Builders of door lines need an arm that takes wooden doors off a stack and lays them on a roller conveyor. They fit it into their own lines and sell it on, so it must suit many cell layouts, and a gripper must come off without any lead being unwired. The product is a palletizing arm with a vacuum gripper, complete from the floor up.

A door lies flat all the way. Stacks are uneven, and wood dust is everywhere. If the electric power fails, neither the arm nor the door may fall. The line runs two shifts. The drive cabinet is separate; the arm gets 400 V motor power and 6 bar air.

It is a middle-priced product: cost matters, but so does a long life. The maker machines castings, cuts sheet and welds. It can't heat-treat aluminium or grind gear teeth.

| Target | Value |
|---|---|
| Payload at the tool flange, gripper included | 180 kg |
| Reach, swing axis to tool axis | 3.1 m |
| Doors | 900 to 1,100 mm wide, 1,900 to 2,200 mm long, up to 100 kg |
| Door height over the floor, 2.2 m from the swing axis | 0.2 to 1.6 m |
| Error of the stack's height | ±15 mm |
| Swing | a full turn, at 100°/s or more |
| Turn of the tool about the vertical | 270° each way, at 140°/s or more |
| Repeatability | ±0.5 mm |
| Floor space of the foot | 1.4 x 1.4 m at most |
| Mass | 1,850 kg at most |
| Tool flange | ISO 9409-1-125-6-M10 |
| Protection | IP54 |
| Volume | 300 a year |

# The design

**What 180 kg at 3.1 m asks**

1. **The shoulder is the hard case.** With the wrist pin 2.60 m out from the shoulder, the payload alone asks 180 × 9.81 × 2.60 = 4,590 N m. With the arm's own links I estimate 9,500 N m. Each kilogram at the wrist costs 25.5 N m here, so weight far out decides the materials.

**Reaching round without filling the floor**

2. **A jointed arm.** A gantry over the same circle would need legs far outside 1.4 m. Two arms of 1,320 mm open to 160°, which gives 2 × 1,320 × sin 80° = 2,600 mm. The shoulder stands 310 mm out and the tool axis 230 mm past the wrist pin: 3,140 mm in all.

3. **The elbow motor sits on the elbow.** At the shoulder it would need a crank and a further rod. Motor and reducer weigh 83 kg and cost 83 × 9.81 × 1.32 = 1,070 N m at the shoulder. I accept that for fewer pivots.

**Keeping the door flat**

4. **Two parallelograms instead of a driven wrist.** A tilt motor would have to hold 180 × 9.81 × 0.23 = 406 N m and would ride at the far end. Instead, a bowed link, a rocker and an upper rod tie the wrist to the turntable. The upper short side is 428 mm long and folds flat with the forearm 37.4° above horizontal. I limit the forearm to 18°, where the rod keeps a lever of 428 × sin 19.4° = 142 mm. The payload then loads it with 406 / 0.142 = 2.9 kN.

5. **Preloaded pivots.** Every passive pivot has two taper roller bearings back to back, set by a shim, since play here tilts the door.

**Reaching the top of the stack**

6. **A 900 mm pedestal.** The cups hang 815 mm under the wrist pin, so a door at 1.6 m puts the pin at 2.415 m. With the base on the floor, the forearm would have to rise 22.8°, past its limit. On the pedestal it points 17.7° down. Its legs are 150 mm square tube; how far it gives has to be worked out against the ±0.5 mm.

**Four drives**

| Axis | Need | Motor and reducer give |
|---|---|---|
| Swing | about 3,000 kg m² (estimate) to speed up | 35 × 4 × 34.61 × 0.85 = 4,120 N m; reducer 3,100 rated, 7,800 peak |
| Shoulder | 9,500 N m | 48 × 236 × 0.85 = 9,630 N m; reducer 7,000 rated, 17,500 peak |
| Elbow | payload and wrist: 225 × 9.81 × 1.32 = 2,910 N m, plus the forearm | 35 × 192.75 × 0.85 = 5,730 N m; reducer 4,900 rated |
| Tool | about 61 kg m² with the largest door | 7.2 × 1.4 × 81 × 0.85 = 690 N m; reducer 410 rated |

7. **Cycloidal reducers carry the joints on their own bearings.** Those of swing and tool are hollow, so leads pass through the axes. Each has a spur gear stage from a motor beside it. A heavy door's sideways 1,260 N, 635 mm under the flange, tilts the tool's reducer with over 800 N m, and the gripper adds to that; its tilting rating must be checked before release.

8. **No balancer at the shoulder.** A balancing cylinder would relieve the reducer, but adds a costly unit and two pivots. The price is a reducer above its life rating at full stretch, at 54% of its peak. A question to the buyer before release: will any cell lift full loads steadily beyond 2.5 m? The shoulder then needs that cylinder, to take at least 9,500 − 7,000 = 2,500 N m at full stretch.

9. **Every motor has a brake.** The shoulder's holds 72 × 236 = 17,000 N m and the elbow's 44 × 192.75 = 8,480 N m, well over the load.

**A full turn that still ends**

10. **A thrown lever stops the swing.** A fixed block would take its own width and the dog's off the turn. Here a dog under the turntable throws a lever from one polyurethane pad to the other, so the stop lies just past a full turn. Shoulder and elbow end on buffers and flat pads.

**Iron near the base, aluminium far out**

11. **Castings for the large links.** At 300 a year patterns pay, and the lower arm, a hollow box, carries the leads inside. The base is grey iron; turntable, lower arm, bracket, bowed link and rocker are ductile iron. Forearm, upper rod and wrist are A356, delivered in T6 by the foundry. The lower arm's box, about 262 x 157 mm with 13 mm walls, sees some 14 MPa (9.5 kN m over 700 cm³), and its shallow end, 266 x 89 mm, no more than 19 MPa (over 500 cm³), so stiffness rules it.

12. **Gears of 42CrMo4 at 30 HRC, hobbed last.** Case-hardened teeth would warp and need grinding, which the maker can't do.

**Holding a door**

13. **Six 210 mm cups of 1,100 N.** Together they hold 6,600 / 981 = 6.7 times the heaviest door. Four would hold 4.5 times its weight, but only 7% more than its sideways pull in a fast swing, so a third pair stands in the middle. They cover 790 x 1,590 mm, inside the smallest one. Stems with 40 mm of spring travel take up the stack's error. The frame is 60 mm aluminium profile.

14. **The ejector's valve is open at rest.** Without power the ejector runs on, and its check valve helps to hold the door. The compressor may stop too, so an air receiver with a check valve must be added ahead of the arm's inlet before release. Its volume has to be worked out from the ejector's air use and the time it takes to get a stand under the door.

**Leads that twist**

15. Between a grip in the base and the top of the swing axis, 1.4 m of loose lead shares the twist. A six-turn coil in the gripper's column takes the tool's. The tool's lead unplugs at a box on the column and the hose at the valve; both then slide out of the column.

**Making**

- Castings: 1.5° draft and 4 mm stock on most machined faces. The lower arm's two reducer seats are bored in one set-up, as are seat and wrist eye of the forearm.
- Pedestal: sawn tube and laser-cut plate, welded; its top is faced and drilled afterwards.
- Pins, sleeves, tool flange, stems: turned.
- Covers and small brackets: laser-cut sheet, bent where needed, mostly tumbled.
- Stop pads: sawn polyurethane bar.
- Gripper frame: sawn profile, counterbored on the mill and drilled in jigs.
- Bought: motors, reducers, bearings, seals, cups, valve, ejector, connectors, conduits.

**Assembly and service**

1. Anchor the pedestal; dowel and bolt on the base with its stop lever.
2. Fit the swing reducer, turntable, cable tube and motor 1.
3. Screw the shoulder reducer into the lower arm, hang it on the turntable, fit motor 2. Treat the forearm likewise.
4. Fit rocker and bowed link, then the bench-built wrist and the upper rod.
5. Lay the tested loom; split fittings close round it.
6. Fill the grease, set each zero with 6 mm gauge pins, and add column and gripper.

Grease nipples and drain plugs are reached from outside.

**Check against the brief**

| Target | Verdict |
|---|---|
| 180 kg | Held by motor and brake; lifting at full stretch leaves the motor's continuous torque only 1% over an estimated load, to be worked out from the links' weights and then tested; missed for steady full-load work beyond about 2.5 m (estimate), where the shoulder reducer's life falls |
| Reach 3.1 m | Met: 3.14 m |
| Doors | Size met; grip 6.7 times the weight; sideways slip to be tested |
| 0.2 to 1.6 m high | Met: the forearm points 66.7° down at the low end and 17.7° at the high one; it may go from 110° down to 18° up |
| Stack error ±15 mm | Met: 40 mm travel |
| Swing | Met: 360°, 120°/s at 2,770 rpm; 100°/s with doors over 80 kg |
| Tool turn | Met: 360° each way, 158°/s |
| Repeatability | To be tested |
| Floor space | Met: 1,170 x 1,210 mm over the foot plates |
| Mass | Met by estimate: 1,643 kg; to be weighed |
| Tool flange | Met: 80 mm pilot, six M10 on a 125 mm circle |
| IP54 | To be tested |
| Power failure | Met for the arm, held by brakes; missed for the door, held only while air lasts, and then as long as the cups seal |
| Gripper change | Met: nothing is unwired |
| Door flat | Met by geometry: lower arm and link are both 1,320 mm long, as are forearm and rod, and the short sides match too; sag to be tested |
| Two shifts, long life | Not shown: the lives of reducers, bearings and castings have to be worked out for a working cycle |
| Cost | Not costed |

Weak spots still open:

- Lifting 9,500 N m at the shoulder's top 76°/s would take 14.8 kW from a 7.5 kW motor. The controller must lift full loads at about half speed out there.
- At full stretch and 120°/s a 100 kg door pulls outward with 1,380 N. Braking at the swing reducer's peak adds 100 × 3.14 × 7,800 / 3,000 = 820 N across that, which makes √(1,380² + 820²) = 1,600 N sideways. At a friction of 0.5 four cups would resist 1,710 N, hardly more than the pull. Six resist 0.5 × (6,600 − 981) = 2,810 N, 1.75 times the pull. With doors over 80 kg the controller keeps the swing to 100°/s, where a 100 kg door pulls with √(960² + 820²) = 1,260 N and the cups resist 2.2 times as much. The third pair adds 5 kg, and the ejector's suction must still be checked for six cups.
- The model lacks the air receiver with its check valve and the shoulder's balancing cylinder.
- Pads and buffers take a jog. An overrun at speed crushes them and can bend the swing's lever; they are then renewed. That they still stop the loaded arm from top speed must be shown for each axis.
- The tool's turn has no hard stop and relies on its encoder. It needs a proven limit in the controller, or a stop, to save its leads.

design.py (build123d, millimetres) builds the pieces and their assembly, and ends with product, the parts list, where each made piece names the folder of its shop programs. Its other words: bodies: what moves as one, the first standing still; joins: how the copies of a body hold; joints: a tree, each at 0 in the pose drawn; stops: copies that meet at the end of a range; loops: pins that close a linkage; couples: gears, screws, belts and cables; followers: pushed along until they touch; springs: their two ends; cables: drawn only; order: each copy with the way it comes from, and how far; show: about six seconds of the product at work; stands: false if it is held, hung or bolted down; mounted: what a wall, door or bench holds; pushed: stays until it is moved on; yearly: how many are made in a year; spec: the ratings, loads, sizes and flows of such a product; drives: what moves each axis; tools: tool points with their payload; unit: two parts of one bought reducer or screw. Part 1 of 6:

FILE: design.py
"""Four-axis palletizing robot, 180 kg at 3.1 m, on a pedestal, with a vacuum gripper for doors.

The arm is serial: the motors of axes 1 and 2 ride on the turntable, that of axis 3 on the elbow, that of axis 4 on the wrist.
Two parallelograms keep the wrist level: turntable, lower arm, bowed link, rocker; and rocker, forearm, upper rod, wrist.
"""

import math
from bisect import bisect
from functools import cache
from typing import NamedTuple

from build123d import *


# ---------------------------------------------------------------- axes and links
PEDESTAL_H = 900
SHOULDER_OUT, SHOULDER_UP = 310, 660  # from axis 1, and from the base's sole
LOWER_ARM_L, FOREARM_L = 1320, 1320
WRIST_OUT, FLANGE_DOWN = 230, 180  # from the wrist pin to the tool flange
LINK_BACK, LINK_UP = 440, 220  # short side of the lower parallelogram
HORN_OUT, HORN_UP = 340, 260  # short side of the upper parallelogram
LINK_Y, ROD_Y = 240, 170  # their planes, behind the forearm's
SWUNG, LEAN_FORWARD, FOREARM_DOWN = 90, 17.5, 31
LEAN_RANGE, ELBOW_RANGE = (-40, 89), (20, 160)  # from upright; between the arms
SWING_RANGE = (-180, 180)  # from the side that faces away from the plugs
FOREARM_UP, FOREARM_LOWEST = 18, 110  # the controller's limits above and below the horizontal
OVERRUN, TO_PAD = 2, 1  # from a limit to a round buffer, and to a flat pad

# ---------------------------------------------------------------- shop sizes
DRAFT, STOCK = 1.5, 4  # on castings
SLOPE = math.tan(math.radians(DRAFT))
LEAD_IN = 1  # chamfer at the mouth of a seat
EDGE_BREAK = 0.5  # chamfer on plates too large to tumble, and on a low boss
RIM_BREAK, RIM_PAST, RIM_RUN_OUT = 1, 0.8, 8  # chamfer round a faced boss; how far it runs past the cast flank, which scatters; radius on which it ends before a lug
SLIP, PRESS = 0.03, 0.06  # off a shaft that slides into an H7 bore; off a bore that grips a bearing's cup
PITCH = {3: 0.5, 4: 0.7, 5: 0.8, 6: 1, 8: 1.25, 10: 1.5, 12: 1.75, 16: 2, 20: 2.5}
CORE = {3: 2.5, 4: 3.3, 5: 4.2, 6: 5, 8: 6.8, 10: 8.5, 12: 10.2, 16: 14, 20: 17.5}
CLEAR = {3: 3.4, 4: 4.5, 5: 5.5, 6: 6.6, 8: 9, 10: 11, 12: 13.5, 16: 17.5, 20: 22}
COUNTERBORE = {5: 10, 6: 11, 8: 15, 10: 18, 12: 20, 16: 26, 20: 40}
PRESSURE_ANGLE, BACKLASH = 20, 0.1
G18, G38 = (9.728, 0.907), (16.662, 1.337)  # pipe threads G1/8 and G3/8: diameter, pitch
CORD, GROOVE_W, GROOVE_DEEP = 3, 4, 2.3  # O-rings in face grooves
CASE_CORD, CASE_LEAD = 2, 2.8  # the O-ring round a reducer's pilot; the seat's chamfer, which leads the pilot in and then squeezes the ring under the flange
GAUGE_D, DOWEL, DOWEL_IN = 6, (12, 28), 12  # the pin that sets an axis to its zero; the dowels under base and bracket, and how deep they are pressed in
LOW = (Align.CENTER, Align.CENTER, Align.MIN)
HIGH = (Align.CENTER, Align.CENTER, Align.MAX)


def polar(r, angle, about=(0, 0)):
    return (about[0] + r * math.cos(math.radians(angle)), about[1] + r * math.sin(math.radians(angle)))


def ring(d, count, start=0, about=(0, 0)):
    return [polar(d / 2, start + 360 * k / count, about) for k in range(count)]


def corners(u, v, about=(0, 0)):
    return [(about[0] + a * u, about[1] + b * v) for a, b in ((-1, -1), (1, -1), (1, 1), (-1, 1))]


def oblong(u0, u1, v0, v1):
    return [(u0, v0), (u1, v0), (u1, v1), (u0, v1)]


# ---------------------------------------------------------------- shapes of castings
def turned(points, at=(0, 0)):
    """The solid that the half section (r, z) sweeps about an upright axis."""
    half = Face(Wire.make_polygon([(at[0] + r, at[1], z) for r, z in points]))
    return Solid.revolve(half, 360, Axis((*at, 0), (0, 0, 1)))


def drum(d, z0, z1, parting, edge=5, at=(0, 0)):
    """A round boss or pocket with draft, d across where it is nearest to the parting."""
    wide = min(max(parting, z0), z1)
    levels = sorted({z0, wide, z1})
    rim = [(at[0] + d / 2 - SLOPE * abs(z - wide), at[1], z) for z in levels]
    half = Face(Wire.make_polygon([(*at, z0), *rim, (*at, z1)]))
    ends = [v for v in half.vertices() if v.X > at[0] + 1 and abs(v.Z - wide) > 1e-6]
    return Solid.revolve(half.fillet_2d(edge, ends) if edge else half, 360, Axis((*at, 0), (0, 0, 1)))


def low_pad(d, z, way=1):
    """A round pad that stands 1 over the cast skin once it is faced to z, where it is d across. Its flank slopes, so facing leaves no square edge."""
    return turned([(0, z - 2 * way), (d / 2 + 2, z - 2 * way), (d / 2 - STOCK, z + way * STOCK), (0, z + way * STOCK)])


def cored_hole(d, z0, z1, parting, at=(0, 0)):
    """A cast hole that narrows from both ends to d at the parting."""
    return turned([(0, z0), *[(d / 2 + SLOPE * abs(z - parting), z) for z in (z0, parting, z1)], (0, z1)], at)


def outline(points, corner=0, plane=Plane.XY):
    """A polygon with round corners. A point (u, v, r) is a circle that the outline wraps on its way anticlockwise; a negative r is a hollow."""
    spots = [(Vector(*p[:2]), p[2] if len(p) > 2 else 0) for p in points]
    lines = []
    for (a, ra), (b, rb) in zip(spots, spots[1:] + spots[:1]):
        way = (b - a).normalized().rotate(Axis.Z, math.degrees(math.asin((ra - rb) / (b - a).length)))
        right = Vector(way.Y, -way.X)
        lines.append([a + right * ra, b + right * rb, way])
    arcs = []
    for (_, r), before, after in zip(spots, lines[-1:] + lines, lines):
        if not r and corner:
            trim = corner * math.tan(math.radians(before[2].get_angle(after[2])) / 2)
            before[1], after[0] = before[1] - before[2] * trim, after[0] + after[2] * trim
        arcs.append([Edge.make_tangent_arc(before[1], before[2], after[0])] if r or corner else [])
    face = Face(Wire([edge for arc, (a, b, _) in zip(arcs, lines) for edge in (*arc, Edge.make_line(a, b))]))
    return plane * (face if face.normal_at().Z > 0 else -face)


def block(points, corner, z0, z1, parting, edge=5):
    """A prism with draft and round edges, on the outline where it is nearest to the parting."""
    wide = min(max(parting, z0), z1)
    face, halves = outline(points, corner, Plane.XY.offset(wide)), []
    for z in (z0, z1):
        if z != wide:
            half = Solid.extrude(face, (0, 0, z - wide))
            half = half.draft(half.faces().sort_by(Axis.Z)[1:-1], Plane((0, 0, wide), z_dir=(0, 0, z - wide)), DRAFT)
            end = half.faces().sort_by(Axis.Z)[-1 if z > wide else 0]
            halves.append(half.fillet(edge, end.edges()) if edge else half)
    return halves[0].fuse(*halves[1:]) if halves[1:] else halves[0]


def upright(points, corner, y0, y1, edge=5):
    """A wall on the outline (x, z), from y0 to y1, with round edges."""
    wall = Solid.extrude(outline(points, corner, Plane.XZ.offset(-y0)), (0, y1 - y0, 0))
    flanks = wall.faces().filter_by(Axis.Y)
    return wall.fillet(edge, [e for f in flanks for e in f.edges()]) if edge else wall


def flat_faced(lug, face, at):
    """The lug without its draft on that face, which is cast flat against a core."""
    return lug - face.place(at) * Box(300, 300, 20, align=LOW, mode=Mode.PRIVATE)


def between(rows, x):
    """The row at x, on curves that pass through the rows and never overshoot them."""
    k = min(max(bisect([r[0] for r in rows], x) - 1, 0), len(rows) - 2)
    rates = [[(v - u) / (b[0] - a[0]) for u, v in zip(a, b)] for a, b in zip(rows, rows[1:])]
    slopes = [rates[0], *([2 * p * q / (p + q) if p * q > 0 else 0 for p, q in zip(a, b)] for a, b in zip(rates, rates[1:])), rates[-1]]
    h = rows[k + 1][0] - rows[k][0]
    t = (x - rows[k][0]) / h
    return [(1 + 2 * t) * (1 - t) ** 2 * a + t * (1 - t) ** 2 * h * p + t * t * (3 - 2 * t) * b + t * t * (t - 1) * h * q
            for a, b, p, q in zip(rows[k], rows[k + 1], slopes[k], slopes[k + 1])]


def section(x, y0, y1, z0, z1, parting, radius):
    """A box section with round corners, whose flanks lean in from the parting."""
    def corner(y, z, side):
        way = 1 if z > parting else -1
        centre = Vector(x, y - side * (SLOPE * (abs(z - parting) - radius) + radius * math.hypot(1, SLOPE)), z - way * radius)
        return [centre + Vector(0, side * math.cos(a), way * math.sin(a)) * radius for a in map(math.radians, (DRAFT, 45, 90))]

    arcs = [corner(y1, z1, 1), corner(y0, z1, -1)[::-1], corner(y0, z0, -1), corner(y1, z0, 1)[::-1]]
    a, b = Vector(x, y1, parting), Vector(x, y0, parting)
    arc, line = Edge.make_three_point_arc, Edge.make_line
    return Wire([line(a, arcs[0][0]), arc(*arcs[0]), line(arcs[0][2], arcs[1][0]), arc(*arcs[1]), line(arcs[1][2], b),
                 line(b, arcs[2][0]), arc(*arcs[2]), line(arcs[2][2], arcs[3][0]), arc(*arcs[3]), line(arcs[3][2], a)])


def beam(rows, parting, radius, wall=0, span=None, count=16):
    """A smooth box beam along x through rows (x, y0, y1, z0, z1); with wall, the room inside it over span."""
    x0, x1 = span or (rows[0][0], rows[-1][0])
    cuts = [between(rows, x0 + (x1 - x0) * k / (count - 1)) for k in range(count)]
    return Solid.make_loft([section(x, y0 + wall, y1 - wall, z0 + wall, z1 - wall, parting, radius) for x, y0, y1, z0, z1 in cuts])


# ---------------------------------------------------------------- shapes of turned pieces
def half_section(points):
    return Face(Wire.make_polygon([(r, 0, z) for r, z in dict.fromkeys(points)]))


class Round(NamedTuple):
    """A stepped piece along z: the steps (diameter, up to z) of its outside and of its bore both begin at start. Outer corners are chamfered."""
    start: float
    outside: list
    bore: list = []
    lead: float = LEAD_IN

    @property
    def end(self):
        return self.outside[-1][1]

    def contour(self, inside=False):
        steps, way = (self.bore or [(0, self.end)], -1) if inside else (self.outside, 1)
        sizes, points, z0 = [d for d, _ in steps], [], self.start

        def chamfer(k, beside):
            """Drilled holes have none, nor have the edges of a relief."""
            if inside and sizes[k] <= (20 if sizes[1:] else 10):
                return 0
            if beside in (-1, len(sizes)):
                return self.lead
            relief = 0 < beside < len(sizes) - 1 and way * (sizes[2 * beside - k] - sizes[beside]) > 0
            return 0 if relief else max(0, min(self.lead, way * (sizes[k] - sizes[beside]) / 2))

        for k, (d, z1) in enumerate(steps):
            first, last = chamfer(k, k - 1), chamfer(k, k + 1)
            points += [(d / 2 - way * first, z0), (d / 2, z0 + first), (d / 2, z1 - last), (d / 2 - way * last, z1)]
            z0 = z1
        return list(dict.fromkeys(points))

    def section(self):
        return half_section(self.contour() + self.contour(inside=True)[::-1])


def tooth_gaps(module, teeth):
    """The gaps of an involute gear with a tooth on +x, out to beyond its tips."""
    pitch = module * teeth / 2
    base, root, tip = pitch * math.cos(math.radians(PRESSURE_ANGLE)), pitch - 1.25 * module, pitch + module + 0.2
    low = max(base, root)

    def flank(r, side):
        involute = [math.tan(a) - a for a in (math.acos(base / max(r, low)), math.radians(PRESSURE_ANGLE))]
        half_gap = (math.pi * module / 2 + BACKLASH) / 2 / pitch + involute[0] - involute[1]
        return Vector(polar(r, 180 / teeth + side * math.degrees(half_gap)))

    edges = [Edge.make_three_point_arc(*[flank(r, side) for r in (low, pitch + 0.1 * module, tip)]) for side in (-1, 1)]
    edges += [Edge.make_line(flank(r, -1), flank(r, 1)) for r in (root, tip)] + [Edge.make_line(flank(root, side), flank(low, side)) for side in (-1, 1) if low > root]
    gap = Face(Wire(edges))
    return [Rot(0, 0, 360 * k / teeth) * gap for k in range(teeth)]


# ---------------------------------------------------------------- machined features
class Side(NamedTuple):
    """A face that looks along out, at level on that axis. Places on it are (x, y), (x, z) or (y, z)."""
    out: str
    level: float

    def point(self, at, depth=0):
        p = list(at)
        p.insert("XYZ".index(self.out[1]), self.level - depth * (1 if self.out[0] == "+" else -1))
        return Vector(*p)

    def place(self, at=(0, 0), depth=0):
        out = self.point((0, 0), -1) - self.point((0, 0))
        return Plane(self.point(at, depth), x_dir=(0, 1, 0) if self.out[1] == "X" else (1, 0, 0), z_dir=out).location


class Facing(NamedTuple):
    """A pad that is faced to its level: size is a diameter, or length and width; hole is what needs no cut in the middle."""
    name: str
    side: Side
    at: tuple
    size: object
    hole: float = 0
    stock: float = STOCK

    def solids(self):
        above = Plane(self.side.place(self.at))
        if isinstance(self.size, tuple):
            return [Solid.extrude(outline(corners(self.size[0] / 2, self.size[1] / 2), 10, above), above.z_dir * 2 * STOCK)]
        return [Solid.make_cylinder(self.size / 2, 2 * STOCK, above)]


class Seat(NamedTuple):
    """Bores in line: steps of (diameter, depth, diameter before the cut); the steps named in fits are H7, and the first of them has a lead-in."""
    name: str
    side: Side
    at: tuple
    steps: list
    fits: tuple = ()
    above: float = STOCK  # metal that may stand over the side
    lead: float = LEAD_IN

    def solids(self):
        points, top = [(0, self.above + 2)], 0
        for k, (d, depth, _) in enumerate(self.steps):
            lead = self.lead * (k in self.fits[:1])
            points += [(d / 2 + lead, self.above + 2)] * (k == 0) + [(d / 2 + lead, -top), (d / 2, -top - lead), (d / 2, -depth)]
            top = depth
        return [self.side.place(self.at) * turned(list(dict.fromkeys([*points, (0, -top)])))]


class Groove(NamedTuple):
    """A ring groove from the diameter inner to outer, between two depths: in a face for an O-ring, in a bore for a circlip."""
    name: str
    side: Side
    at: tuple
    inner: float
    outer: float
    top: float
    bottom: float

    def solids(self):
        return [self.side.place(self.at) * turned(oblong(self.inner / 2, self.outer / 2, -self.bottom, -self.top))]


class Pocket(NamedTuple):
    """A pocket with round corners, depth deep under the side."""
    name: str
    side: Side
    at: tuple
    size: tuple
    corner: float
    depth: float
    above: float = STOCK

    def solids(self):
        floor = outline(corners(self.size[0] / 2, self.size[1] / 2), self.corner, Plane.XY.offset(-self.depth))
        return [self.side.place(self.at) * Solid.extrude(floor, (0, 0, self.depth + self.above + 2))]


class Slot(NamedTuple):
    """A slot with round ends, as wide as its cutter, between two centres."""
    name: str
    side: Side
    ends: list
    width: float
    depth: float

    def solids(self):
        a, b = (self.side.point(at, self.depth) for at in self.ends)
        floor = Plane(a, x_dir=b - a, z_dir=Plane(self.side.place()).z_dir)
        return [Solid.extrude(outline([(0, 0, self.width / 2), ((b - a).length, 0, self.width / 2)], plane=floor), floor.z_dir * (self.depth + 2))]


class Rim(NamedTuple):
    """A chamfer round a face, on a polygon with round corners, or on a circle of that radius about one point."""
    name: str
    side: Side
    points: list
    radius: float
    rise: float = 0  # over this height, the boss's draft has narrowed the outline
    span: tuple = ()  # the angles between which a circle is free of lugs and arms
    width: float = RIM_BREAK

    def path(self):
        """The lines (two points) and arcs (three) along the foot of the chamfer."""
        grow, centre = RIM_PAST - SLOPE * self.rise, self.points[0]
        r = self.radius + grow
        if self.points[1:]:
            edges = outline(self.points, self.radius).outer_wire().offset_2d(grow).order_edges()
            flat = [[tuple(edge @ t)[:2] for t in ((0, 1) if edge.geom_type == GeomType.LINE else (0, 0.5, 1))] for edge in edges]
        elif self.span:
            first, last = ([polar(RIM_RUN_OUT, angle + 180 + way * turn, polar(r + RIM_RUN_OUT, angle, centre)) for turn in (0, 30, 60)] for angle, way in zip(self.span, (1, -1)))
            flat = [first[::-1], [first[0], polar(r, sum(self.span) / 2, centre), last[0]], last]
        else:
            flat = [[polar(r, angle, centre) for angle in (0, 180, 360)]]
        return [[self.side.point(at, self.width + RIM_PAST) for at in points] for points in flat]

    def solids(self):
        out, high = Plane(self.side.place()).z_dir, self.width + RIM_PAST + 1
        if not self.points[1:] and not self.span:
            r = self.radius + RIM_PAST - SLOPE * self.rise
            return [self.side.place(self.points[0]) * turned([(r, 1 - high), (r + high, 1), (r - high, 1)])]
        cuts = []
        for points in self.path():
            edge = Edge.make_three_point_arc(*points) if points[2:] else Edge.make_line(*points)
            start, way = points[0], edge % 0
            vee = Face(Wire.make_polygon([start, *[start + (out + way.cross(out) * hand) * high for hand in (-1, 1)]]))
            cuts.append(Solid.revolve(vee, math.degrees(edge.length / edge.radius), Axis(edge.arc_center, (start - edge.arc_center).cross(way))) if points[2:] else Solid.extrude(vee, points[1] - start))
        return cuts


class Holes(NamedTuple):
    """A pattern of drilled, tapped or reamed holes, with a counterbore (diameter, depth) if screws are sunk."""
    name: str
    side: Side
    at: list
    d: float
    depth: float
    kind: str = "drill"
    through: bool = False
    sunk: tuple = (0, 0)
    pitch: float = 0

    @property
    def core(self):
        return self.d if self.kind != "tap" else round(self.d - self.pitch, 1) if self.pitch != PITCH.get(self.d) else CORE[self.d]

    @property
    def drilled(self):
        return self.depth + (3 * self.pitch if self.kind == "tap" else 2 if self.kind == "ream" else 0) * (not self.through)

    def solids(self):
        r, (wide, sunk), end = self.d / 2, self.sunk, self.depth + self.through
        points = [(0, 2), (wide / 2, 2), (wide / 2, -sunk), (r, -sunk)] if wide else [(0, 2), (r, 2)]
        points += [(r, -end)] + [(self.core / 2, -end)] * (self.core < self.d and not self.through) + [(self.core / 2, -self.drilled)] * (self.drilled > end)
        one = turned([*points, (0, points[-1][1])])
        return [self.side.place(at) * one for at in self.at]

    def places(self, above=0):
        """Where the head of each screw bears."""
        return [self.side.place(at, self.sunk[1] - above) for at in self.at]


def tapped(name, side, at, m, depth, through=False, pitch=0):
    return Holes(name, side, at, m, depth, "tap", through, pitch=pitch or PITCH[m])


def passing(name, side, at, m, depth, sunk=0):
    return Holes(name, side, at, CLEAR[m], depth, through=True, sunk=(COUNTERBORE[m], sunk) if sunk else (0, 0))


def air_ports(name, side, at, depth):
    return tapped(name, side, at, G18[0], depth, pitch=G18[1])


def fixture(side, at, depth):
    return Holes("fixture holes", side, at, CLEAR[6], depth, through=True)  # a casting is screwed to the machine's plate through them


def ports(side, at, depth):
    return tapped("grease ports", side, at, 8, depth, True, 1)


def long_port(side, at, d, length):
    """A thread for a nipple or plug, and the grease way that goes on from it."""
    return [tapped("grease port", side, [at], 8, 10, pitch=1), Holes("grease way", side, [at], d, length, through=True)]


def zero_hole(side, at, depth, through=False):
    return Holes("zero hole", side, [at], GAUGE_D, depth, "ream", through)


def lifting_thread(side, at):
    return tapped("lifting thread", side, [at], 16, 30)


def ring_groove(side, at, bore):
    return Groove("O-ring groove", side, at, bore + CORD - GROOVE_W, bore + CORD + GROOVE_W, 0, GROOVE_DEEP)


def machine(*features):
    """Cuts the features out of the piece that is being built."""
    for kind in (Facing, Pocket, Slot, Seat, Rim, Groove, Holes):
        if cuts := [solid for feature in features if isinstance(feature, kind) for solid in feature.solids()]:
            add(cuts, mode=Mode.SUBTRACT)


# ---------------------------------------------------------------- sizes of the bought drives and bearings
class Servo(NamedTuple):
    square: float
    length: float
    flange: float
    spigot: float
    circle: float
    screw: int
    shaft: float
    shaft_l: float
    key: tuple  # DIN 6885 width, height over the shaft, length


MAIN_SERVO = Servo(180, 240, 18, 114.3, 200, 12, 35, 79, (10, 3, 45))
SHOULDER_SERVO = MAIN_SERVO._replace(length=310)
WRIST_SERVO = Servo(130, 145, 12, 110, 145, 8, 22, 55, (6, 2.5, 32))
SPIGOT_H = 4


class Reducer(NamedTuple):
    """A cycloidal reducer along z: the carrier's face is z = 0, and the case lies below it."""
    carrier: float
    case: float
    flange: float
    depths: tuple  # of the case's nose, its flange's two faces and its back
    case_screws: list
    case_m: int
    carrier_screws: list
    carrier_m: int
    bore: float


SWING_REDUCER = Reducer(360, 396, 440, (12, 33, 68, 143), ring(418, 16, 11.25), 12, [polar(168, q + a) for q in range(10, 360, 40) for a in (-4, 4)], 12, 130)
SHOULDER_REDUCER = Reducer(315, 353, 395, (12, 26, 75, 170), ring(374, 24), 12, [polar(122, q + a) for q in range(0, 360, 90) for a in (-22.5, -7.5, 7.5, 22.5)], 16, 54)
ELBOW_REDUCER = Reducer(250, 284, 325, (12, 35, 75, 135), ring(304, 16, 11.25), 12, [polar(112, q + a) for q in range(0, 360, 90) for a in (-21, -7, 7, 21)], 12, 54)
WRIST_REDUCER = Reducer(118, 132, 160, (5, 8, 26, 66), ring(146, 12, 15), 6, ring(100, 12, 15), 8, 44)
SWING_RATIO, SHOULDER_RATIO, ELBOW_RATIO, WRIST_RATIO = 35.61, 237, 192.75, 81  # from input to carrier; from input to case they are one less, and turn the other way
PILOT_H = 8  # a main carrier sits so deep in its recess


def reducer_seat(unit, side, at, deep, before, shelf=0):
    """The room for a reducer's flange, down to the shelf on which it bears; then the chamfered bore for its pilot."""
    steps = [(unit.flange + 4, shelf, unit.flange - 8)] * bool(shelf) + [(unit.case, shelf + deep, before)]
    return Seat("reducer seat", side, at, steps, (len(steps) - 1,), STOCK * bool(shelf), CASE_LEAD)


def carrier_port(out, face, centre, at, bore):
    """A grease port on a reducer's output side: from the outside, through the casting, and along a slot over the carrier's face to its middle."""
    deep, inward = 5, (Vector(at) - Vector(centre)).normalized() * (bore / 2 - 4) + Vector(centre)
    return [*long_port(out, at, 6, abs(face.level - out.level) - deep), Slot("grease slot", face, [at, (inward.X, inward.Y)], 8, deep)]


class Gears(NamedTuple):
    module: float
    pinion: int
    wheel: int

    @property
    def apart(self):
        return self.module * (self.pinion + self.wheel) / 2


SWING_GEARS, WRIST_GEARS = Gears(2.5, 28, 112), Gears(1.5, 60, 84)


class Pivot(NamedTuple):
    """Two taper roller bearings back to back in an eye, on a flanged pin through a fork; one screw draws a sleeve tight on a shim that sets their preload."""
    bearing: str
    bore: float
    outside: float
    width: float
    cone_w: float
    cup_w: float
    roller: float
    land: float  # the seals run on it
    seal_w: float
    clip: tuple  # DIN 472 thickness, groove diameter, groove width
    eye_w: float
    eye_d: float
    flange: float  # of the pin
    flange_circle: float

    @property
    def cone(self):
        """From the eye's middle to the back of each inner ring."""
        return self.eye_w / 2 - self.seal_w - 2

    @property
    def gap(self):
        return self.eye_w + 2 * SIDE_GAP

    @property
    def over(self):
        return self.gap + 2 * EAR_T


SIDE_GAP, EAR_T, PIN_FLANGE_T, PIN_SCREWS, FORK_DEEP = 4, 30, 10, 6, 135
LINK_PIVOT = Pivot("30207", 35, 72, 18.25, 17, 15, 8.7, 50, 8, (2.5, 75, 2.65), 70, 104, 84, 66)
MAIN_PIVOT = Pivot("30210", 50, 90, 21.75, 20, 17, 9.4, 70, 10, (3, 93.5, 3.15), 80, 132, 106, 88)
ROCKER_PIVOT = MAIN_PIVOT._replace(eye_w=140)  # its bearings stand far apart, since both stops of the forearm tilt the rocker


def eye_features(pivot, axis, at, middle):
    """Both faces of an eye, its bore and the two circlip grooves."""
    top, bottom = Side("+" + axis, middle + pivot.eye_w / 2), Side("-" + axis, middle - pivot.eye_w / 2)
    back, bore = pivot.eye_w / 2 - pivot.cone + pivot.width, pivot.outside - PRESS
    far = (bottom, back) if pivot == ROCKER_PIVOT else (top, pivot.eye_w - back - pivot.clip[2])
    grooves = [Groove("circlip groove", side, at, pivot.outside - 2, pivot.clip[1], depth, depth + pivot.clip[2]) for side, depth in ((top, back), far)]
    return [*[Facing("eye face", side, at, pivot.eye_d + 8, pivot.outside - 16) for side in (top, bottom)],
            Seat("bearing bore", top, at, [(bore, pivot.eye_w + 1, pivot.outside - 16)], (0,)), *grooves,
            Seat("lead-in", bottom, at, [(bore, 2, bore)], (0,))]


def boss_rims(d, width, axis, at, middle=0):
    """Both rims of an eye or a fork that is widest in its middle."""
    return [Rim("rim", Side(way + axis, middle + int(way + "1") * width / 2), [at], d / 2, width / 2) for way in "+-"]


def eye_port(pivot, out, at, level):
    """Grease goes in between the two circlips, passes the rollers and leaves under the seals' lips."""
    return long_port(Side(out, level), at, 4, (pivot.eye_d - pivot.outside) / 2 + 2)


def fork_features(pivot, out, at):
    """A fork's two outer faces, its bore through both ears, and the threads for the pin's flange on the side that looks along out."""
    front, back = (Side(way + out[1], pivot.over / 2 * int(way + "1")) for way in (out[0], "+-".replace(out[0], "")))
    return [*[Facing("ear", side, at, pivot.eye_d + 8, pivot.land - 16) for side in (front, back)], Seat("pin bore", front, at, [(pivot.land, pivot.over - 0.5, pivot.land - 14)], (0,)),
            Seat("lead-in", back, at, [(pivot.land, 2, pivot.land)], (0,)), tapped("pin screws", front, ring(pivot.flange_circle, PIN_SCREWS, 0, at), 6, 14)]


def buffer_seat(side, at, lug):
    """A buffer stands in a cradle of the lug behind it, which takes the blow; lug is how high that stands."""
    return Seat("buffer seat", side, at, [(BUFFER_D + 1, 0, 0)], above=lug)


def servo_features(servo, side, at, deep, *steps, fits=(0,)):
    """The spigot's seat, the O-ring's groove and the four threads under a servo motor."""
    return [Seat("motor seat", side, at, [(servo.spigot, SPIGOT_H + 2, steps[0][2]), *steps], fits), ring_groove(side, at, servo.spigot // 1 + 6),
            tapped("motor screws", side, ring(servo.circle, 4, 45, at), servo.screw, deep)]


# ================================================================ stop pads: polyurethane, 90 Shore A, struck on their faces; origin in the middle of the back
PAD_H, PAD_M, PAD_WEB = 40, 8, 10  # the bar's height; the screws, and what is left under their heads


class Pad(NamedTuple):
    length: float
    thick: float
    span: float  # of its two screws

    @property
    def bolts(self):
        return passing("pad screws", Side("+Z", self.thick), ring(self.span, 2), PAD_M, self.thick, sunk=self.thick - PAD_WEB)

    def threads(self, side, at):
        return tapped("pad screws", side, ring(self.span, 2, 0, at), PAD_M, 18)


SHOULDER_PAD, ELBOW_PAD = Pad(210, 50, 140), Pad(100, 40, 60)


def stop_pad(size):
    with BuildPart() as pad:
        Box(size.length, PAD_H, size.thick, align=LOW)
        machine(size.bolts)
    return pad.part


def make_shoulder_pad():
    return stop_pad(SHOULDER_PAD)


def make_elbow_pad():
    return stop_pad(ELBOW_PAD)


# ================================================================ stop of axis 1; the lever's origin is on its pin, a pad's on its screw
# A dog under the turntable throws the lever from one pad to the other, so that the axis makes a whole turn and stops just past each end.
# The dog's flanks are upright: they push the lever's tip over with a pressure angle of 28 degrees, and would wedge only at a friction above 1.
LEVER_L, LEVER_W, LEVER_T = 110, 46, 25
LEVER_LEAN, LEVER_HOME = 28, 40  # where it touches a pad; where it has squeezed that by a third, and lies on the iron of the cradle
LEVER_Y, LEVER_Z, LEVER_PIN, PULLING_THREAD = -255, 228, (20, 70), (10, 18)
LEVER_PIN_OVER = 0.015  # the middle of m6
LEVER_EYE = Holes("eye", Side("+Z", LEVER_T), [(0, 0)], LEVER_PIN[0] + 0.2, LEVER_T, through=True)
DOG_W, DOG_Z, DOG_R = 26, 308, 6
SWING_PAD_AT, SWING_PAD_BACK = (85, 272), 25  # from axis 1 and from the sole; its length behind the screw
SWING_PAD_BOLT = passing("pad screw", Side("-Y", -PAD_H / 2), [(0, 0)], PAD_M, PAD_H)


def lever_flank(z, lean):
    """Where the lever's flank lies at that height when it leans so far."""
    return ((z - LEVER_Z) * math.tan(math.radians(lean)) + LEVER_W / 2 / math.cos(math.radians(lean)), z)


def both_sides(points):
    return points + [(-u, v) for u, v in reversed(points)]


def make_stop_lever():
    with BuildPart() as lever:
        with BuildSketch():
            SlotCenterPoint((0, LEVER_L / 2), (0, 0), LEVER_W)
        extrude(amount=LEVER_T)
        machine(LEVER_EYE)
    return lever.part


@cache
def make_swing_pad():
    """Its end toward -x is mitred to the lever's lean."""
    low, high = ((lever_flank(SWING_PAD_AT[1] + z, LEVER_LEAN)[0] - SWING_PAD_AT[0], z) for z in (-PAD_H / 2, PAD_H / 2))
    with BuildPart() as pad:
        with BuildSketch(Plane.XZ):
            Polygon(low, (SWING_PAD_BACK, low[1]), (SWING_PAD_BACK, high[1]), high, align=None)
        extrude(amount=PAD_H / 2, both=True)
        machine(SWING_PAD_BOLT)
    return pad.part


# ================================================================ base: grey iron; origin in the middle of its sole
FOOT, FOOT_T, BASE_WALL, BASE_PARTING = (700, 660), 28, 15, 14
BASE_D, BASE_H, NECK_D, NECK_H, NECK_SEAM = 510, 215, 472, 297, 260
SIDE_BOX = (362, 172, 150)  # out, half width, height
PLUG_BOX_W, PLUG_BOX_OUT, PLUG_BOX_H = 436, 440, 217
PLUG_BOX_SEAM, PLUG_BOX_STEP, FLANK_FIELD = -345, 4, corners(14, 35, (-378, 105))  # behind the seam its flanks step in; before it each has a sunk field
HATCH, HATCH_Z = (376, 136), 115  # behind the plug plate
PLUG_PLATE = (410, 190)
LUG_X, LUG_Y, LUG_H = (22, 160), (-365, -276), 250
CRADLE_X, CRADLE_Y, CRADLE_H = 150, (-282, -170), SWING_PAD_AT[1] + PAD_H / 2  # it holds the stop lever and its two pads
CRADLE_NOTCH = both_sides([(LEVER_W / 2 + 2, LEVER_Z - LEVER_W / 2 - 3), lever_flank(LEVER_Z - 4, LEVER_HOME), lever_flank(CRADLE_H, LEVER_HOME)])
CRADLE_WALL, LEVER_EAR, LEVER_EAR_H = Side("-Y", LEVER_Y + PAD_H / 2), Side("-Y", -298), 262  # behind the pads; the ear that holds the lever's pin
UNDER_CRADLE = [(-34, -368), (34, -368), (34, -304), (CRADLE_X + 8, -290), (CRADLE_X + 8, -140), (-CRADLE_X - 8, -140), (-CRADLE_X - 8, -290), (-34, -304)]  # here the roof is thicker
VANE, VANE_R, VANE_HEEL, VANE_NOTCH = (66, 44), 291, 10, 4  # size; radius of its screws, and its length behind them; its notch
ZERO_PIN_AT = (0, -round(VANE_R - VANE_HEEL + VANE[0] + (GAUGE_D - VANE_NOTCH) / math.sqrt(2), 1))  # a pin here lies in the vane's notch
EYE_BOSS_D, EYE_BOSS_H = 52, 36
CLAMP_SPAN, GRIP_AT, GRIP_FACE = 62, (160, -60), Side("-Z", 129)  # screws of the harness clamps; the one that hangs in the base
SWING_FACE = 308  # the swing reducer's carrier
SWING_SHELF = SWING_FACE - SWING_REDUCER.depths[2]
SUMP_Z, SUMP_T = 155, 18  # floor of the grease room
TUBE_D, TUBE_BORE, TUBE_SEAL = 90, 76, (90, 110, 12)
BASE_TOP, BASE_FRONT = Side("+Z", NECK_H), Side("-Y", -PLUG_BOX_OUT)
BASE_BOLTS = passing("base bolts", Side("+Z", FOOT_T + 2), corners(312, 292) + corners(256, 292), 20, FOOT_T + 2, sunk=5)
EYE_THREADS = tapped("eye bolts", Side("+Z", EYE_BOSS_H), corners(318, 212), 16, EYE_BOSS_H, True)._replace(sunk=(40, STOCK))
EARTH_THREAD = tapped("earth screw", Side("+Z", FOOT_T), [(284, -250)], 6, 14)._replace(sunk=(44, 1.5))  # its spot face is left bare of paint
BASE_DOWELS = Holes("dowels", Side("-Z", 0), [(-270, 250), (270, -250)], DOWEL[0], 18, "ream")
SWING_CASE_THREADS = tapped("case screws", Side("+Z", SWING_SHELF), SWING_REDUCER.case_screws, 12, 24)
PLUG_PLATE_THREADS = tapped("plate screws", BASE_FRONT, [(x, HATCH_Z + z) for x in (-190, 0, 190) for z in (-82, 82)], 6, 12)
BASE_DRAIN = tapped("grease drain", Side("+Y", 251), [(0, SUMP_Z + 10)], 8, 10, pitch=1)  # in the far wall
DRAIN_WAY = Holes("drain way", BASE_DRAIN.side, BASE_DRAIN.at, BASE_DRAIN.core, 61, through=True)
GRIP_THREADS = tapped("grip screws", GRIP_FACE, ring(CLAMP_SPAN, 2, 0, GRIP_AT), 6, 14)
LEVER_PIN_HOLE = Holes("lever pin", LEVER_EAR, [(0, LEVER_Z)], LEVER_PIN[0], LEVER_PIN[1] + 1, "ream")  # the pin is pulled out forward, between the lugs
KEEPER_THREAD = tapped("keeper screw", Side("+Z", PLUG_BOX_H), [(0, LEVER_EAR.level - 8)], 8, 15)  # its screw's head stands before the pin, which so can't walk out
SWING_PAD_THREADS = tapped("pad screws", CRADLE_WALL, both_sides([SWING_PAD_AT]), PAD_M, 14)
BASE_ZERO = zero_hole(Side("+Z", PLUG_BOX_H), ZERO_PIN_AT, 18)
BASE_FIXTURE = fixture(Side("+Z", FOOT_T), corners(246, 212) + [(-120, 300), (120, 300)], FOOT_T - 8)
BASE_FEATURES = [
    Facing("sole", Side("-Z", 0), (0, -55), (750, 800)), BASE_DOWELS,
    Facing("neck", BASE_TOP, (0, 0), NECK_D + 8, 430),
    reducer_seat(SWING_REDUCER, BASE_TOP, (0, 0), 23, SWING_REDUCER.case - 12, NECK_H - SWING_SHELF),
    Seat("seal seat", Side("+Z", SUMP_Z + 4), (0, 0), [(TUBE_SEAL[1], TUBE_SEAL[2] + 1, 84), (TUBE_D + 6, SUMP_T + 12, 84)], (0,)),
    SWING_CASE_THREADS, BASE_BOLTS, EYE_THREADS, EARTH_THREAD, BASE_DRAIN, PLUG_PLATE_THREADS, GRIP_THREADS, LEVER_PIN_HOLE, KEEPER_THREAD, SWING_PAD_THREADS, BASE_ZERO, BASE_FIXTURE]


def cradle():
    """A shelf for each pad, with a post behind it, and the ears for the lever's pin between them."""
    with BuildPart() as ribs:
        add(block(oblong(-CRADLE_X, CRADLE_X, *CRADLE_Y), 9, BASE_H - 5, CRADLE_H, 0, 4))
        with Locations(CRADLE_WALL.place((0, CRADLE_H))):
            Box(2 * (SWING_PAD_AT[0] + SWING_PAD_BACK), 2 * PAD_H, 2 * PAD_H, align=LOW, mode=Mode.SUBTRACT)
        add(block(oblong(-34, 34, LEVER_EAR.level, -212), 6, BASE_H - 4, LEVER_EAR_H, 0, 3))
    return ribs.part


@cache
def base_skin():
    out, half, high = SIDE_BOX
    with BuildPart() as skin:
        add(block(corners(FOOT[0] / 2, FOOT[1] / 2), 36, -STOCK, FOOT_T, BASE_PARTING, 3))
        add(drum(BASE_D, 0, BASE_H, BASE_PARTING, 10))
        add(drum(NECK_D + 6, BASE_H - 20, NECK_SEAM, 0, 2))
        add(drum(NECK_D, BASE_H, NECK_H + STOCK, 0, 0))
        add(block(corners(out, half), 14, -STOCK, high, BASE_PARTING, 5))
        add(block(oblong(PLUG_BOX_STEP - PLUG_BOX_W / 2, PLUG_BOX_W / 2 - PLUG_BOX_STEP, -PLUG_BOX_OUT, -60), 14, -STOCK, PLUG_BOX_H, BASE_PARTING, 5))
        add(block(oblong(-PLUG_BOX_W / 2, PLUG_BOX_W / 2, -PLUG_BOX_OUT - 20, PLUG_BOX_SEAM), 12, -STOCK, PLUG_BOX_H, BASE_PARTING, 5))
        for way in (-1, 1):
            extrude(outline(FLANK_FIELD, 10, Plane.YZ.offset(way * (PLUG_BOX_W / 2 - 6))), 10, dir=(way, 0, 0), mode=Mode.SUBTRACT)
        with Locations(BASE_FRONT.place()):
            Box(2 * PLUG_BOX_W, 4 * BASE_H, 40, align=LOW, mode=Mode.SUBTRACT)
        for way in (-1, 1):
            add(block(oblong(way * LUG_X[0], way * LUG_X[1], *LUG_Y), 10, BASE_H - 5, LUG_H, 0))
        add(cradle())
        add(upright(CRADLE_NOTCH, 0, LEVER_Y - LEVER_T / 2 - 1, LEVER_Y + LEVER_T / 2 + 1, 0), mode=Mode.SUBTRACT)
        add([drum(EYE_BOSS_D, FOOT_T - 5, EYE_BOSS_H, 0, 3, at) for at in EYE_THREADS.at])
        add(drum(SWING_REDUCER.flange - 4, SWING_SHELF + STOCK, NECK_H + 10, NECK_H + 10, 3), mode=Mode.SUBTRACT)
        add(drum(SWING_REDUCER.case - 6, SUMP_Z, SWING_SHELF + 10, NECK_H, 6), mode=Mode.SUBTRACT)
        add(drum(150, SUMP_Z - 10, SUMP_Z + 4, 0, 2))
        add(drum(86, SUMP_Z - SUMP_T - 2, SUMP_Z + 10, NECK_H, 0), mode=Mode.SUBTRACT)
        add([drum(26, -10, 8, -10, 3, at) for at in BASE_FIXTURE.at], mode=Mode.SUBTRACT)
    return skin.part


@cache
def base_room():
    """The hollow under the sump, with the boxes and the hatch: one core."""
    out, half, high = SIDE_BOX
    with BuildPart() as room:
        add(drum(BASE_D - 2 * BASE_WALL, -40, SUMP_Z - SUMP_T, -40, 10))
        add(block(corners(out - BASE_WALL, half - BASE_WALL), 14, -40, high - BASE_WALL, -40, 8))
        add(block(oblong(-PLUG_BOX_W / 2 + 18, PLUG_BOX_W / 2 - 18, -PLUG_BOX_OUT + 20, -100), 14, -40, SUMP_Z - SUMP_T - 4, -40, 8))
        add(block(oblong(-PLUG_BOX_W / 2 + 24, PLUG_BOX_W / 2 - 24, -PLUG_BOX_OUT + 26, -150), 14, 100, BASE_H - BASE_WALL, 100, 8) - drum(NECK_D - 20, 90, BASE_H, BASE_H, 0))
        add(block(UNDER_CRADLE, 8, BASE_H - 2 * BASE_WALL + 3, BASE_H, BASE_H, 4), mode=Mode.SUBTRACT)
        add(upright(corners(HATCH[0] / 2, HATCH[1] / 2, (0, HATCH_Z)), 14, -PLUG_BOX_OUT - 30, -PLUG_BOX_OUT + 50, 0))
        add(block(corners(44, 20, GRIP_AT), 10, GRIP_FACE.level, SUMP_Z, SUMP_Z, 3), mode=Mode.SUBTRACT)
    return room.part


@cache
def base_casting():
    with BuildPart() as casting:
        add(base_skin())
        add(base_room(), mode=Mode.SUBTRACT)
    return casting.part


def make_base():
    with BuildPart() as base:
        add(base_casting())
        machine(DRAIN_WAY)
        machine(*BASE_FEATURES)
    return base.part


# ================================================================ turntable: ductile iron; origin as the base's, the arm reaches toward -x
TABLE_D, TABLE_Z, TABLE_PARTING, TABLE_TOP_T = 612, (305, 415), 405, 22
TABLE_HUB_D, TABLE_HUB_Z, WHEEL_ROOM_D = 404, SWING_FACE - PILOT_H, 302
CHEEK_D, CHEEK_Y, SHOULDER_FACE = 380, (-200, -137), -145
SHOULDER_AT = (-SHOULDER_OUT, SHOULDER_UP)
CHEEK_FOOT = [(-300, 308), (-392, 385), (-400, 430), (-462, 560), (-135, 705), (-90, 705), (-90, 400), (-150, 308)]
CHEEK_PANEL = [(-392, 492), (-352, 430), (-272, 430), (-272, 492)]  # sunk in the cheek's foot
STOOL_AT, STOOL_D, STOOL_Z = polar(SWING_GEARS.apart, -77), 150, 520
STOOL_PLATE, STOOL_CORNER = corners(91, 91, STOOL_AT), 16
PILLAR, PILLAR_CORNER, PILLAR_Z = oblong(88, 330, 162, 318), 30, 660
PILLAR_HORN, PILLAR_HORN_T, PILLAR_RIBS_X = [(300, 450), (402, 535, 30), (300, 610)], 44, (200, 245, 290)
PINION_BEARING, PINION_BEARING_Z = (55, 90, 18), 410  # a 6011 in the stool, just over the pinion's teeth
BUFFER_D, BUFFER_L, BUFFER_R = 36, 40, 218
HEEL = [(-132, 396), (-110, 600), (-110, 712), (-81, 712), (-81, 454), (-65, 430), (-40, 412), (-40, 396)]  # the cheek's buttress
HEEL_Y = (-190, -73)  # it ends short of the lower arm's barrel
BACK_STOP = [(-109.5, 680), (-109.5, 739), (-77, 754), (-77, 680)]  # the buffer meets it, and is squeezed by 7 before the arm lands on the link's bracket
SADDLE, SADDLE_Z = oblong(-92, -14, -184, -128), 455  # it ties the heel to the stool, and two long screws tie it to the carrier
UNDER_CHEEK, UNDER_CHEEK_T = [(-310, -10), (-310, -300), (-70, -300), (-40, -170), (-170, -10)], 50  # here the deck is thicker
FRONT_STOP = oblong(-245, -190, -150, -70)  # the round buffer meets it once the pad is squeezed by a third
PAD_RIB, PAD_RIB_FACE, SHOULDER_PAD_AT = oblong(-220, -180, -90, 162), Side("-X", -212), (45, TABLE_Z[1] + PAD_H / 2)  # it backs the shoulder's pad
PINION_FLOOR = 330  # of the room under the stool
TABLE_TOP, TABLE_UNDER = Side("+Z", TABLE_Z[1]), Side("-Z", TABLE_HUB_Z)
CHEEK_OUT, CHEEK_IN, STOOL_TOP = Side("-Y", CHEEK_Y[0]), Side("+Y", CHEEK_Y[1]), Side("+Z", STOOL_Z)
INPUT_SEAL, SWING_O_RING = (50, 72, 8), 308
HEEL_PAIR, PINION_PAIR = SWING_REDUCER.carrier_screws[12:14], SWING_REDUCER.carrier_screws[14:16]  # all nine pairs of the carrier's threads are used
SWING_CARRIER_BOLTS = passing("carrier screws", TABLE_TOP, [at for at in SWING_REDUCER.carrier_screws if at not in HEEL_PAIR + PINION_PAIR], 12, TABLE_Z[1] - SWING_FACE, sunk=17)
HEEL_BOLTS = passing("heel screws", Side("+Z", SADDLE_Z), HEEL_PAIR, 12, SADDLE_Z - SWING_FACE, sunk=17)
PINION_ROOM_BOLTS = passing("pinion room screws", Side("+Z", PINION_FLOOR), PINION_PAIR, 12, PINION_FLOOR - SWING_FACE, sunk=2)  # they go in through the stool, on bonded seals
BONDED_SEAL = (12.7, 18, 1.5)
SHOULDER_PAD_THREADS = SHOULDER_PAD.threads(PAD_RIB_FACE, SHOULDER_PAD_AT)
SHOULDER_O_RING, SHOULDER_INLET = 210, carrier_port(CHEEK_OUT, Side("+Y", SHOULDER_FACE), SHOULDER_AT, polar(98, 90, SHOULDER_AT), 60)  # over the motor's flange
SHOULDER_CARRIER_BOLTS = passing("carrier screws", CHEEK_OUT, [(x + SHOULDER_AT[0], z + SHOULDER_AT[1]) for x, z in SHOULDER_REDUCER.carrier_screws], 16, SHOULDER_FACE - CHEEK_Y[0], sunk=17)
BRACKET_BOLTS_AT = [(x, LINK_Y + y) for x in (118, 296) for y in (-19, 19)]
PILLAR_DOWELS = Holes("bracket dowels", Side("+Z", PILLAR_Z), [(118, LINK_Y - 48), (296, LINK_Y + 48)], DOWEL[0], DOWEL_IN, "ream")
TABLE_CLAMP_AT, TABLE_CLAMP_FACE = (0, 250), Side("+Z", 421)
TABLE_CLAMP_THREADS = tapped("clamp screws", TABLE_CLAMP_FACE, ring(CLAMP_SPAN, 2, 0, TABLE_CLAMP_AT), 6, 14)
TABLE_LIFTING = [lifting_thread(Side("+Z", SHOULDER_UP + CHEEK_D / 2), (-SHOULDER_OUT, -167)), Holes("horn eye", Side("-Y", LINK_Y - PILLAR_HORN_T / 2), [(356, 535)], 20, PILLAR_HORN_T, through=True)]
TUBE_FLANGE_D, TUBE_FLANGE_T, TUBE_SEAT = 144, 8, Side("+Z", TABLE_Z[1] - 2)
TUBE_THREADS = tapped("tube screws", TUBE_SEAT, ring(120, 4, 45), 6, 12)
SWING_NIPPLE = ports(TABLE_TOP, [(105, 30)], TABLE_TOP_T)
VANE_THREADS = tapped("vane screws", Side("-Z", TABLE_Z[0]), [(way * VANE_R, y) for way in (-1, 1) for y in (-12, 12)], 5, 12)
GUARD_FACE = Side("-Y", -226)
GUARD_THREADS = tapped("guard screws", GUARD_FACE, [(x, 434) for x in (-244, -215, -186)], 6, 12)
TABLE_FIXTURE = fixture(TABLE_TOP, [polar(244, a) for a in (-35, -8, 15, 110, 135, 158, 252)], UNDER_CHEEK_T)
CHEEK_FIXTURE = fixture(CHEEK_OUT, [polar(171, a, SHOULDER_AT) for a in (45, 105, 165, 225, 315)], CHEEK_Y[1] - CHEEK_Y[0])
SWING_MOTOR_SEAT = servo_features(MAIN_SERVO, STOOL_TOP, STOOL_AT, 20, (104, 16, 92), (PINION_BEARING[1], STOOL_Z - PINION_BEARING_Z + 1, 80), fits=(0, 2))
SHOULDER_MOTOR_SEAT = servo_features(MAIN_SERVO, CHEEK_OUT, SHOULDER_AT, 24, (INPUT_SEAL[1], 22, 48), (60, SHOULDER_FACE - CHEEK_Y[0] + 1, 48))
TABLE_HUB_TOP = TABLE_Z[1] - TABLE_TOP_T + 5
TABLE_RIMS = [Rim("hub's rim", TABLE_UNDER, [(0, 0)], TABLE_HUB_D / 2 + 3, TABLE_HUB_TOP - TABLE_HUB_Z), Rim("stool's rim", STOOL_TOP, STOOL_PLATE, STOOL_CORNER, STOCK),
              Rim("pillar's rim", Side("+Z", PILLAR_Z), PILLAR, PILLAR_CORNER, PILLAR_Z - TABLE_PARTING)]

TURNTABLE_FEATURES = [
    Facing("hub", TABLE_UNDER, (0, 0), TABLE_HUB_D + 8, WHEEL_ROOM_D - 4), VANE_THREADS,
    Seat("carrier recess", TABLE_UNDER, (0, 0), [(SWING_REDUCER.carrier, PILOT_H, WHEEL_ROOM_D - 4)], (0,), 0), ring_groove(Side("-Z", SWING_FACE), (0, 0), SWING_O_RING),
    Facing("stool", STOOL_TOP, STOOL_AT, (186, 204)), *SWING_MOTOR_SEAT, SWING_CARRIER_BOLTS, HEEL_BOLTS, PINION_ROOM_BOLTS, SHOULDER_PAD_THREADS, SWING_NIPPLE, TABLE_CLAMP_THREADS, *TABLE_LIFTING,
    Seat("tube seat", TABLE_TOP, (0, 0), [(TUBE_FLANGE_D + 2, 2, 76), (TUBE_D, TABLE_TOP_T + 1, 76)], (1,), 0), ring_groove(TUBE_SEAT, (0, 0), 98), TUBE_THREADS,
    Facing("pillar", Side("+Z", PILLAR_Z), (209, LINK_Y), (250, 164)), tapped("bracket screws", Side("+Z", PILLAR_Z), BRACKET_BOLTS_AT, 16, 28), PILLAR_DOWELS,
    Facing("cheek", CHEEK_OUT, SHOULDER_AT, 288, 44), *SHOULDER_MOTOR_SEAT, SHOULDER_CARRIER_BOLTS, GUARD_THREADS,
    Seat("carrier recess", CHEEK_IN, SHOULDER_AT, [(SHOULDER_REDUCER.carrier, PILOT_H, 48)], (0,), 0),
    ring_groove(Side("+Y", SHOULDER_FACE), SHOULDER_AT, SHOULDER_O_RING), *SHOULDER_INLET, TABLE_FIXTURE, CHEEK_FIXTURE, *TABLE_RIMS]


@cache
def turntable_skin():
    z0, z1 = TABLE_Z
    with BuildPart() as skin:
        add(drum(TABLE_D, z0, z1, TABLE_PARTING))
        add(block([(60, 200), (60, 328), (340, 328), (340, 150), (200, 100)], 30, z0 + 2, z1 + 2, TABLE_PARTING))
        add(block([(-385, -228), (-150, -240), (-150, -60), (-290, -60), (-385, -130)], 24, 378, z1 + 2, TABLE_PARTING))
        add(upright(CHEEK_FOOT, 14, CHEEK_Y[0] + 5, CHEEK_Y[1] - 3))
        add(upright(CHEEK_PANEL, 12, CHEEK_Y[0] - 10, CHEEK_Y[0] + 17, 4), mode=Mode.SUBTRACT)
        with Locations(CHEEK_IN.place(SHOULDER_AT)):
            add(drum(CHEEK_D, CHEEK_Y[0] + 1 - CHEEK_Y[1], 0, -30, 10))
            add(low_pad(278, CHEEK_Y[0] - CHEEK_Y[1], -1))
        add(upright(oblong(-260, -170, TABLE_PARTING, 450), 6, GUARD_FACE.level, -180, 0))
        add(upright(HEEL, 8, *HEEL_Y))
        add(upright(BACK_STOP, 8, -128, -71))
        add(block(SADDLE, 10, TABLE_PARTING, SADDLE_Z, 0))
        add(block(corners(44, 20, TABLE_CLAMP_AT), 10, TABLE_PARTING, TABLE_CLAMP_FACE.level, 0, 3))
        add(block(FRONT_STOP, 10, TABLE_PARTING, 458, 0))
        add(flat_faced(block(PAD_RIB, 6, TABLE_PARTING, z1 + PAD_H, 0, 3), PAD_RIB_FACE, SHOULDER_PAD_AT))
        add(turned([(0, 400), (STOOL_D / 2 + 8, 400), (STOOL_D / 2 + 6, z1 + 2), (STOOL_D / 2, z1 + 12), (STOOL_D / 2, 464), (STOOL_D / 2 + 3, 478), (86, 490), (0, 490)], STOOL_AT))
        add(block(STOOL_PLATE, STOOL_CORNER, 486, STOOL_Z + STOCK, STOOL_Z + STOCK, 4))
        add(block(PILLAR, PILLAR_CORNER, TABLE_PARTING, PILLAR_Z + STOCK, 0, 0))
        add([block(corners(13, 20, (x, 162)), 11, TABLE_PARTING, PILLAR_Z - 16, 0, 3) for x in PILLAR_RIBS_X])
        add(upright(PILLAR_HORN, 0, LINK_Y - PILLAR_HORN_T / 2, LINK_Y + PILLAR_HORN_T / 2, 3))
        for holes, beside in ((HEEL_BOLTS, [1]), (SWING_CARRIER_BOLTS, [11, 12])):  # flutes in stool and heel, down which these screws pass
            add([turned(oblong(0, 12, holes.side.level, STOOL_Z + 10), holes.at[k]) for k in beside], mode=Mode.SUBTRACT)
    return skin.part


@cache
def turntable_rooms():
    """Hollows that open downward: the gear room with the stool's bore, and the pillar's."""
    with BuildPart() as gear_room:
        add(drum(WHEEL_ROOM_D, 250, TABLE_Z[1] - TABLE_TOP_T, 250, 6))
        add(turned([(0, PINION_FLOOR), (52, PINION_FLOOR), (50, PINION_BEARING_Z - 4), (40, PINION_BEARING_Z + 4), (40, PINION_BEARING_Z + 18), (48, PINION_BEARING_Z + 28), (46, STOOL_Z + 40), (0, STOOL_Z + 40)], STOOL_AT))
        add(drum(80, 380, TABLE_Z[1] + 30, 380, 0))
    return gear_room.part, block(oblong(140, 305, 182, 298), 24, 270, PILLAR_Z - 40, 270, 10)


def turntable_hollow():
    """The ring between hub and rim, less the thick deck, the pinion's boss and the dog of the stop."""
    under, top = TABLE_Z[1] - TABLE_TOP_T, 400
    dog = both_sides([(DOG_W / 2, DOG_Z), (DOG_W / 2 + SLOPE * (top - DOG_Z), top)])
    with BuildPart() as hollow:
        add(turned([(TABLE_HUB_D / 2 + 4, under), (273, under), (279, under - 6), (282, 290), (TABLE_HUB_D / 2 - 2, 290)]))
        add(block(UNDER_CHEEK, 10, TABLE_Z[1] - UNDER_CHEEK_T, top, top), mode=Mode.SUBTRACT)
        add(drum(54, 290, under, 290, 8, polar(248, 218)))  # it cores out the place where cheek, stop and deck meet
        add(drum(128, 280, top, top, 0, STOOL_AT), mode=Mode.SUBTRACT)
        extrude(outline(dog, DOG_R, Plane.YZ), TABLE_D / 2, dir=(-1, 0, 0), mode=Mode.SUBTRACT)
    return hollow.part


@cache
def turntable_casting():
    with BuildPart() as casting:
        add(turntable_skin())
        add(turntable_hollow(), mode=Mode.SUBTRACT)
        add(drum(TABLE_HUB_D + 6, TABLE_HUB_Z - STOCK, TABLE_HUB_TOP, TABLE_PARTING, 0))
        add(list(turntable_rooms()), mode=Mode.SUBTRACT)
        with Locations(CHEEK_IN.place(SHOULDER_AT)):
            add([drum(48, -80, 10, -80, 0), drum(SHOULDER_REDUCER.carrier - 8, STOCK - PILOT_H, 5, 5, 0)], mode=Mode.SUBTRACT)
    return casting.part


def make_turntable():
    with BuildPart() as turntable:
        add(turntable_casting())
        machine(*TURNTABLE_FEATURES)
    return turntable.part


# ================================================================ link bracket: ductile iron; origin under the pin, on the pillar
BRACKET_UP, BRACKET_T = SHOULDER_UP + LINK_UP - PILLAR_Z, 30
BRACKET_X = LINK_BACK - SHOULDER_OUT
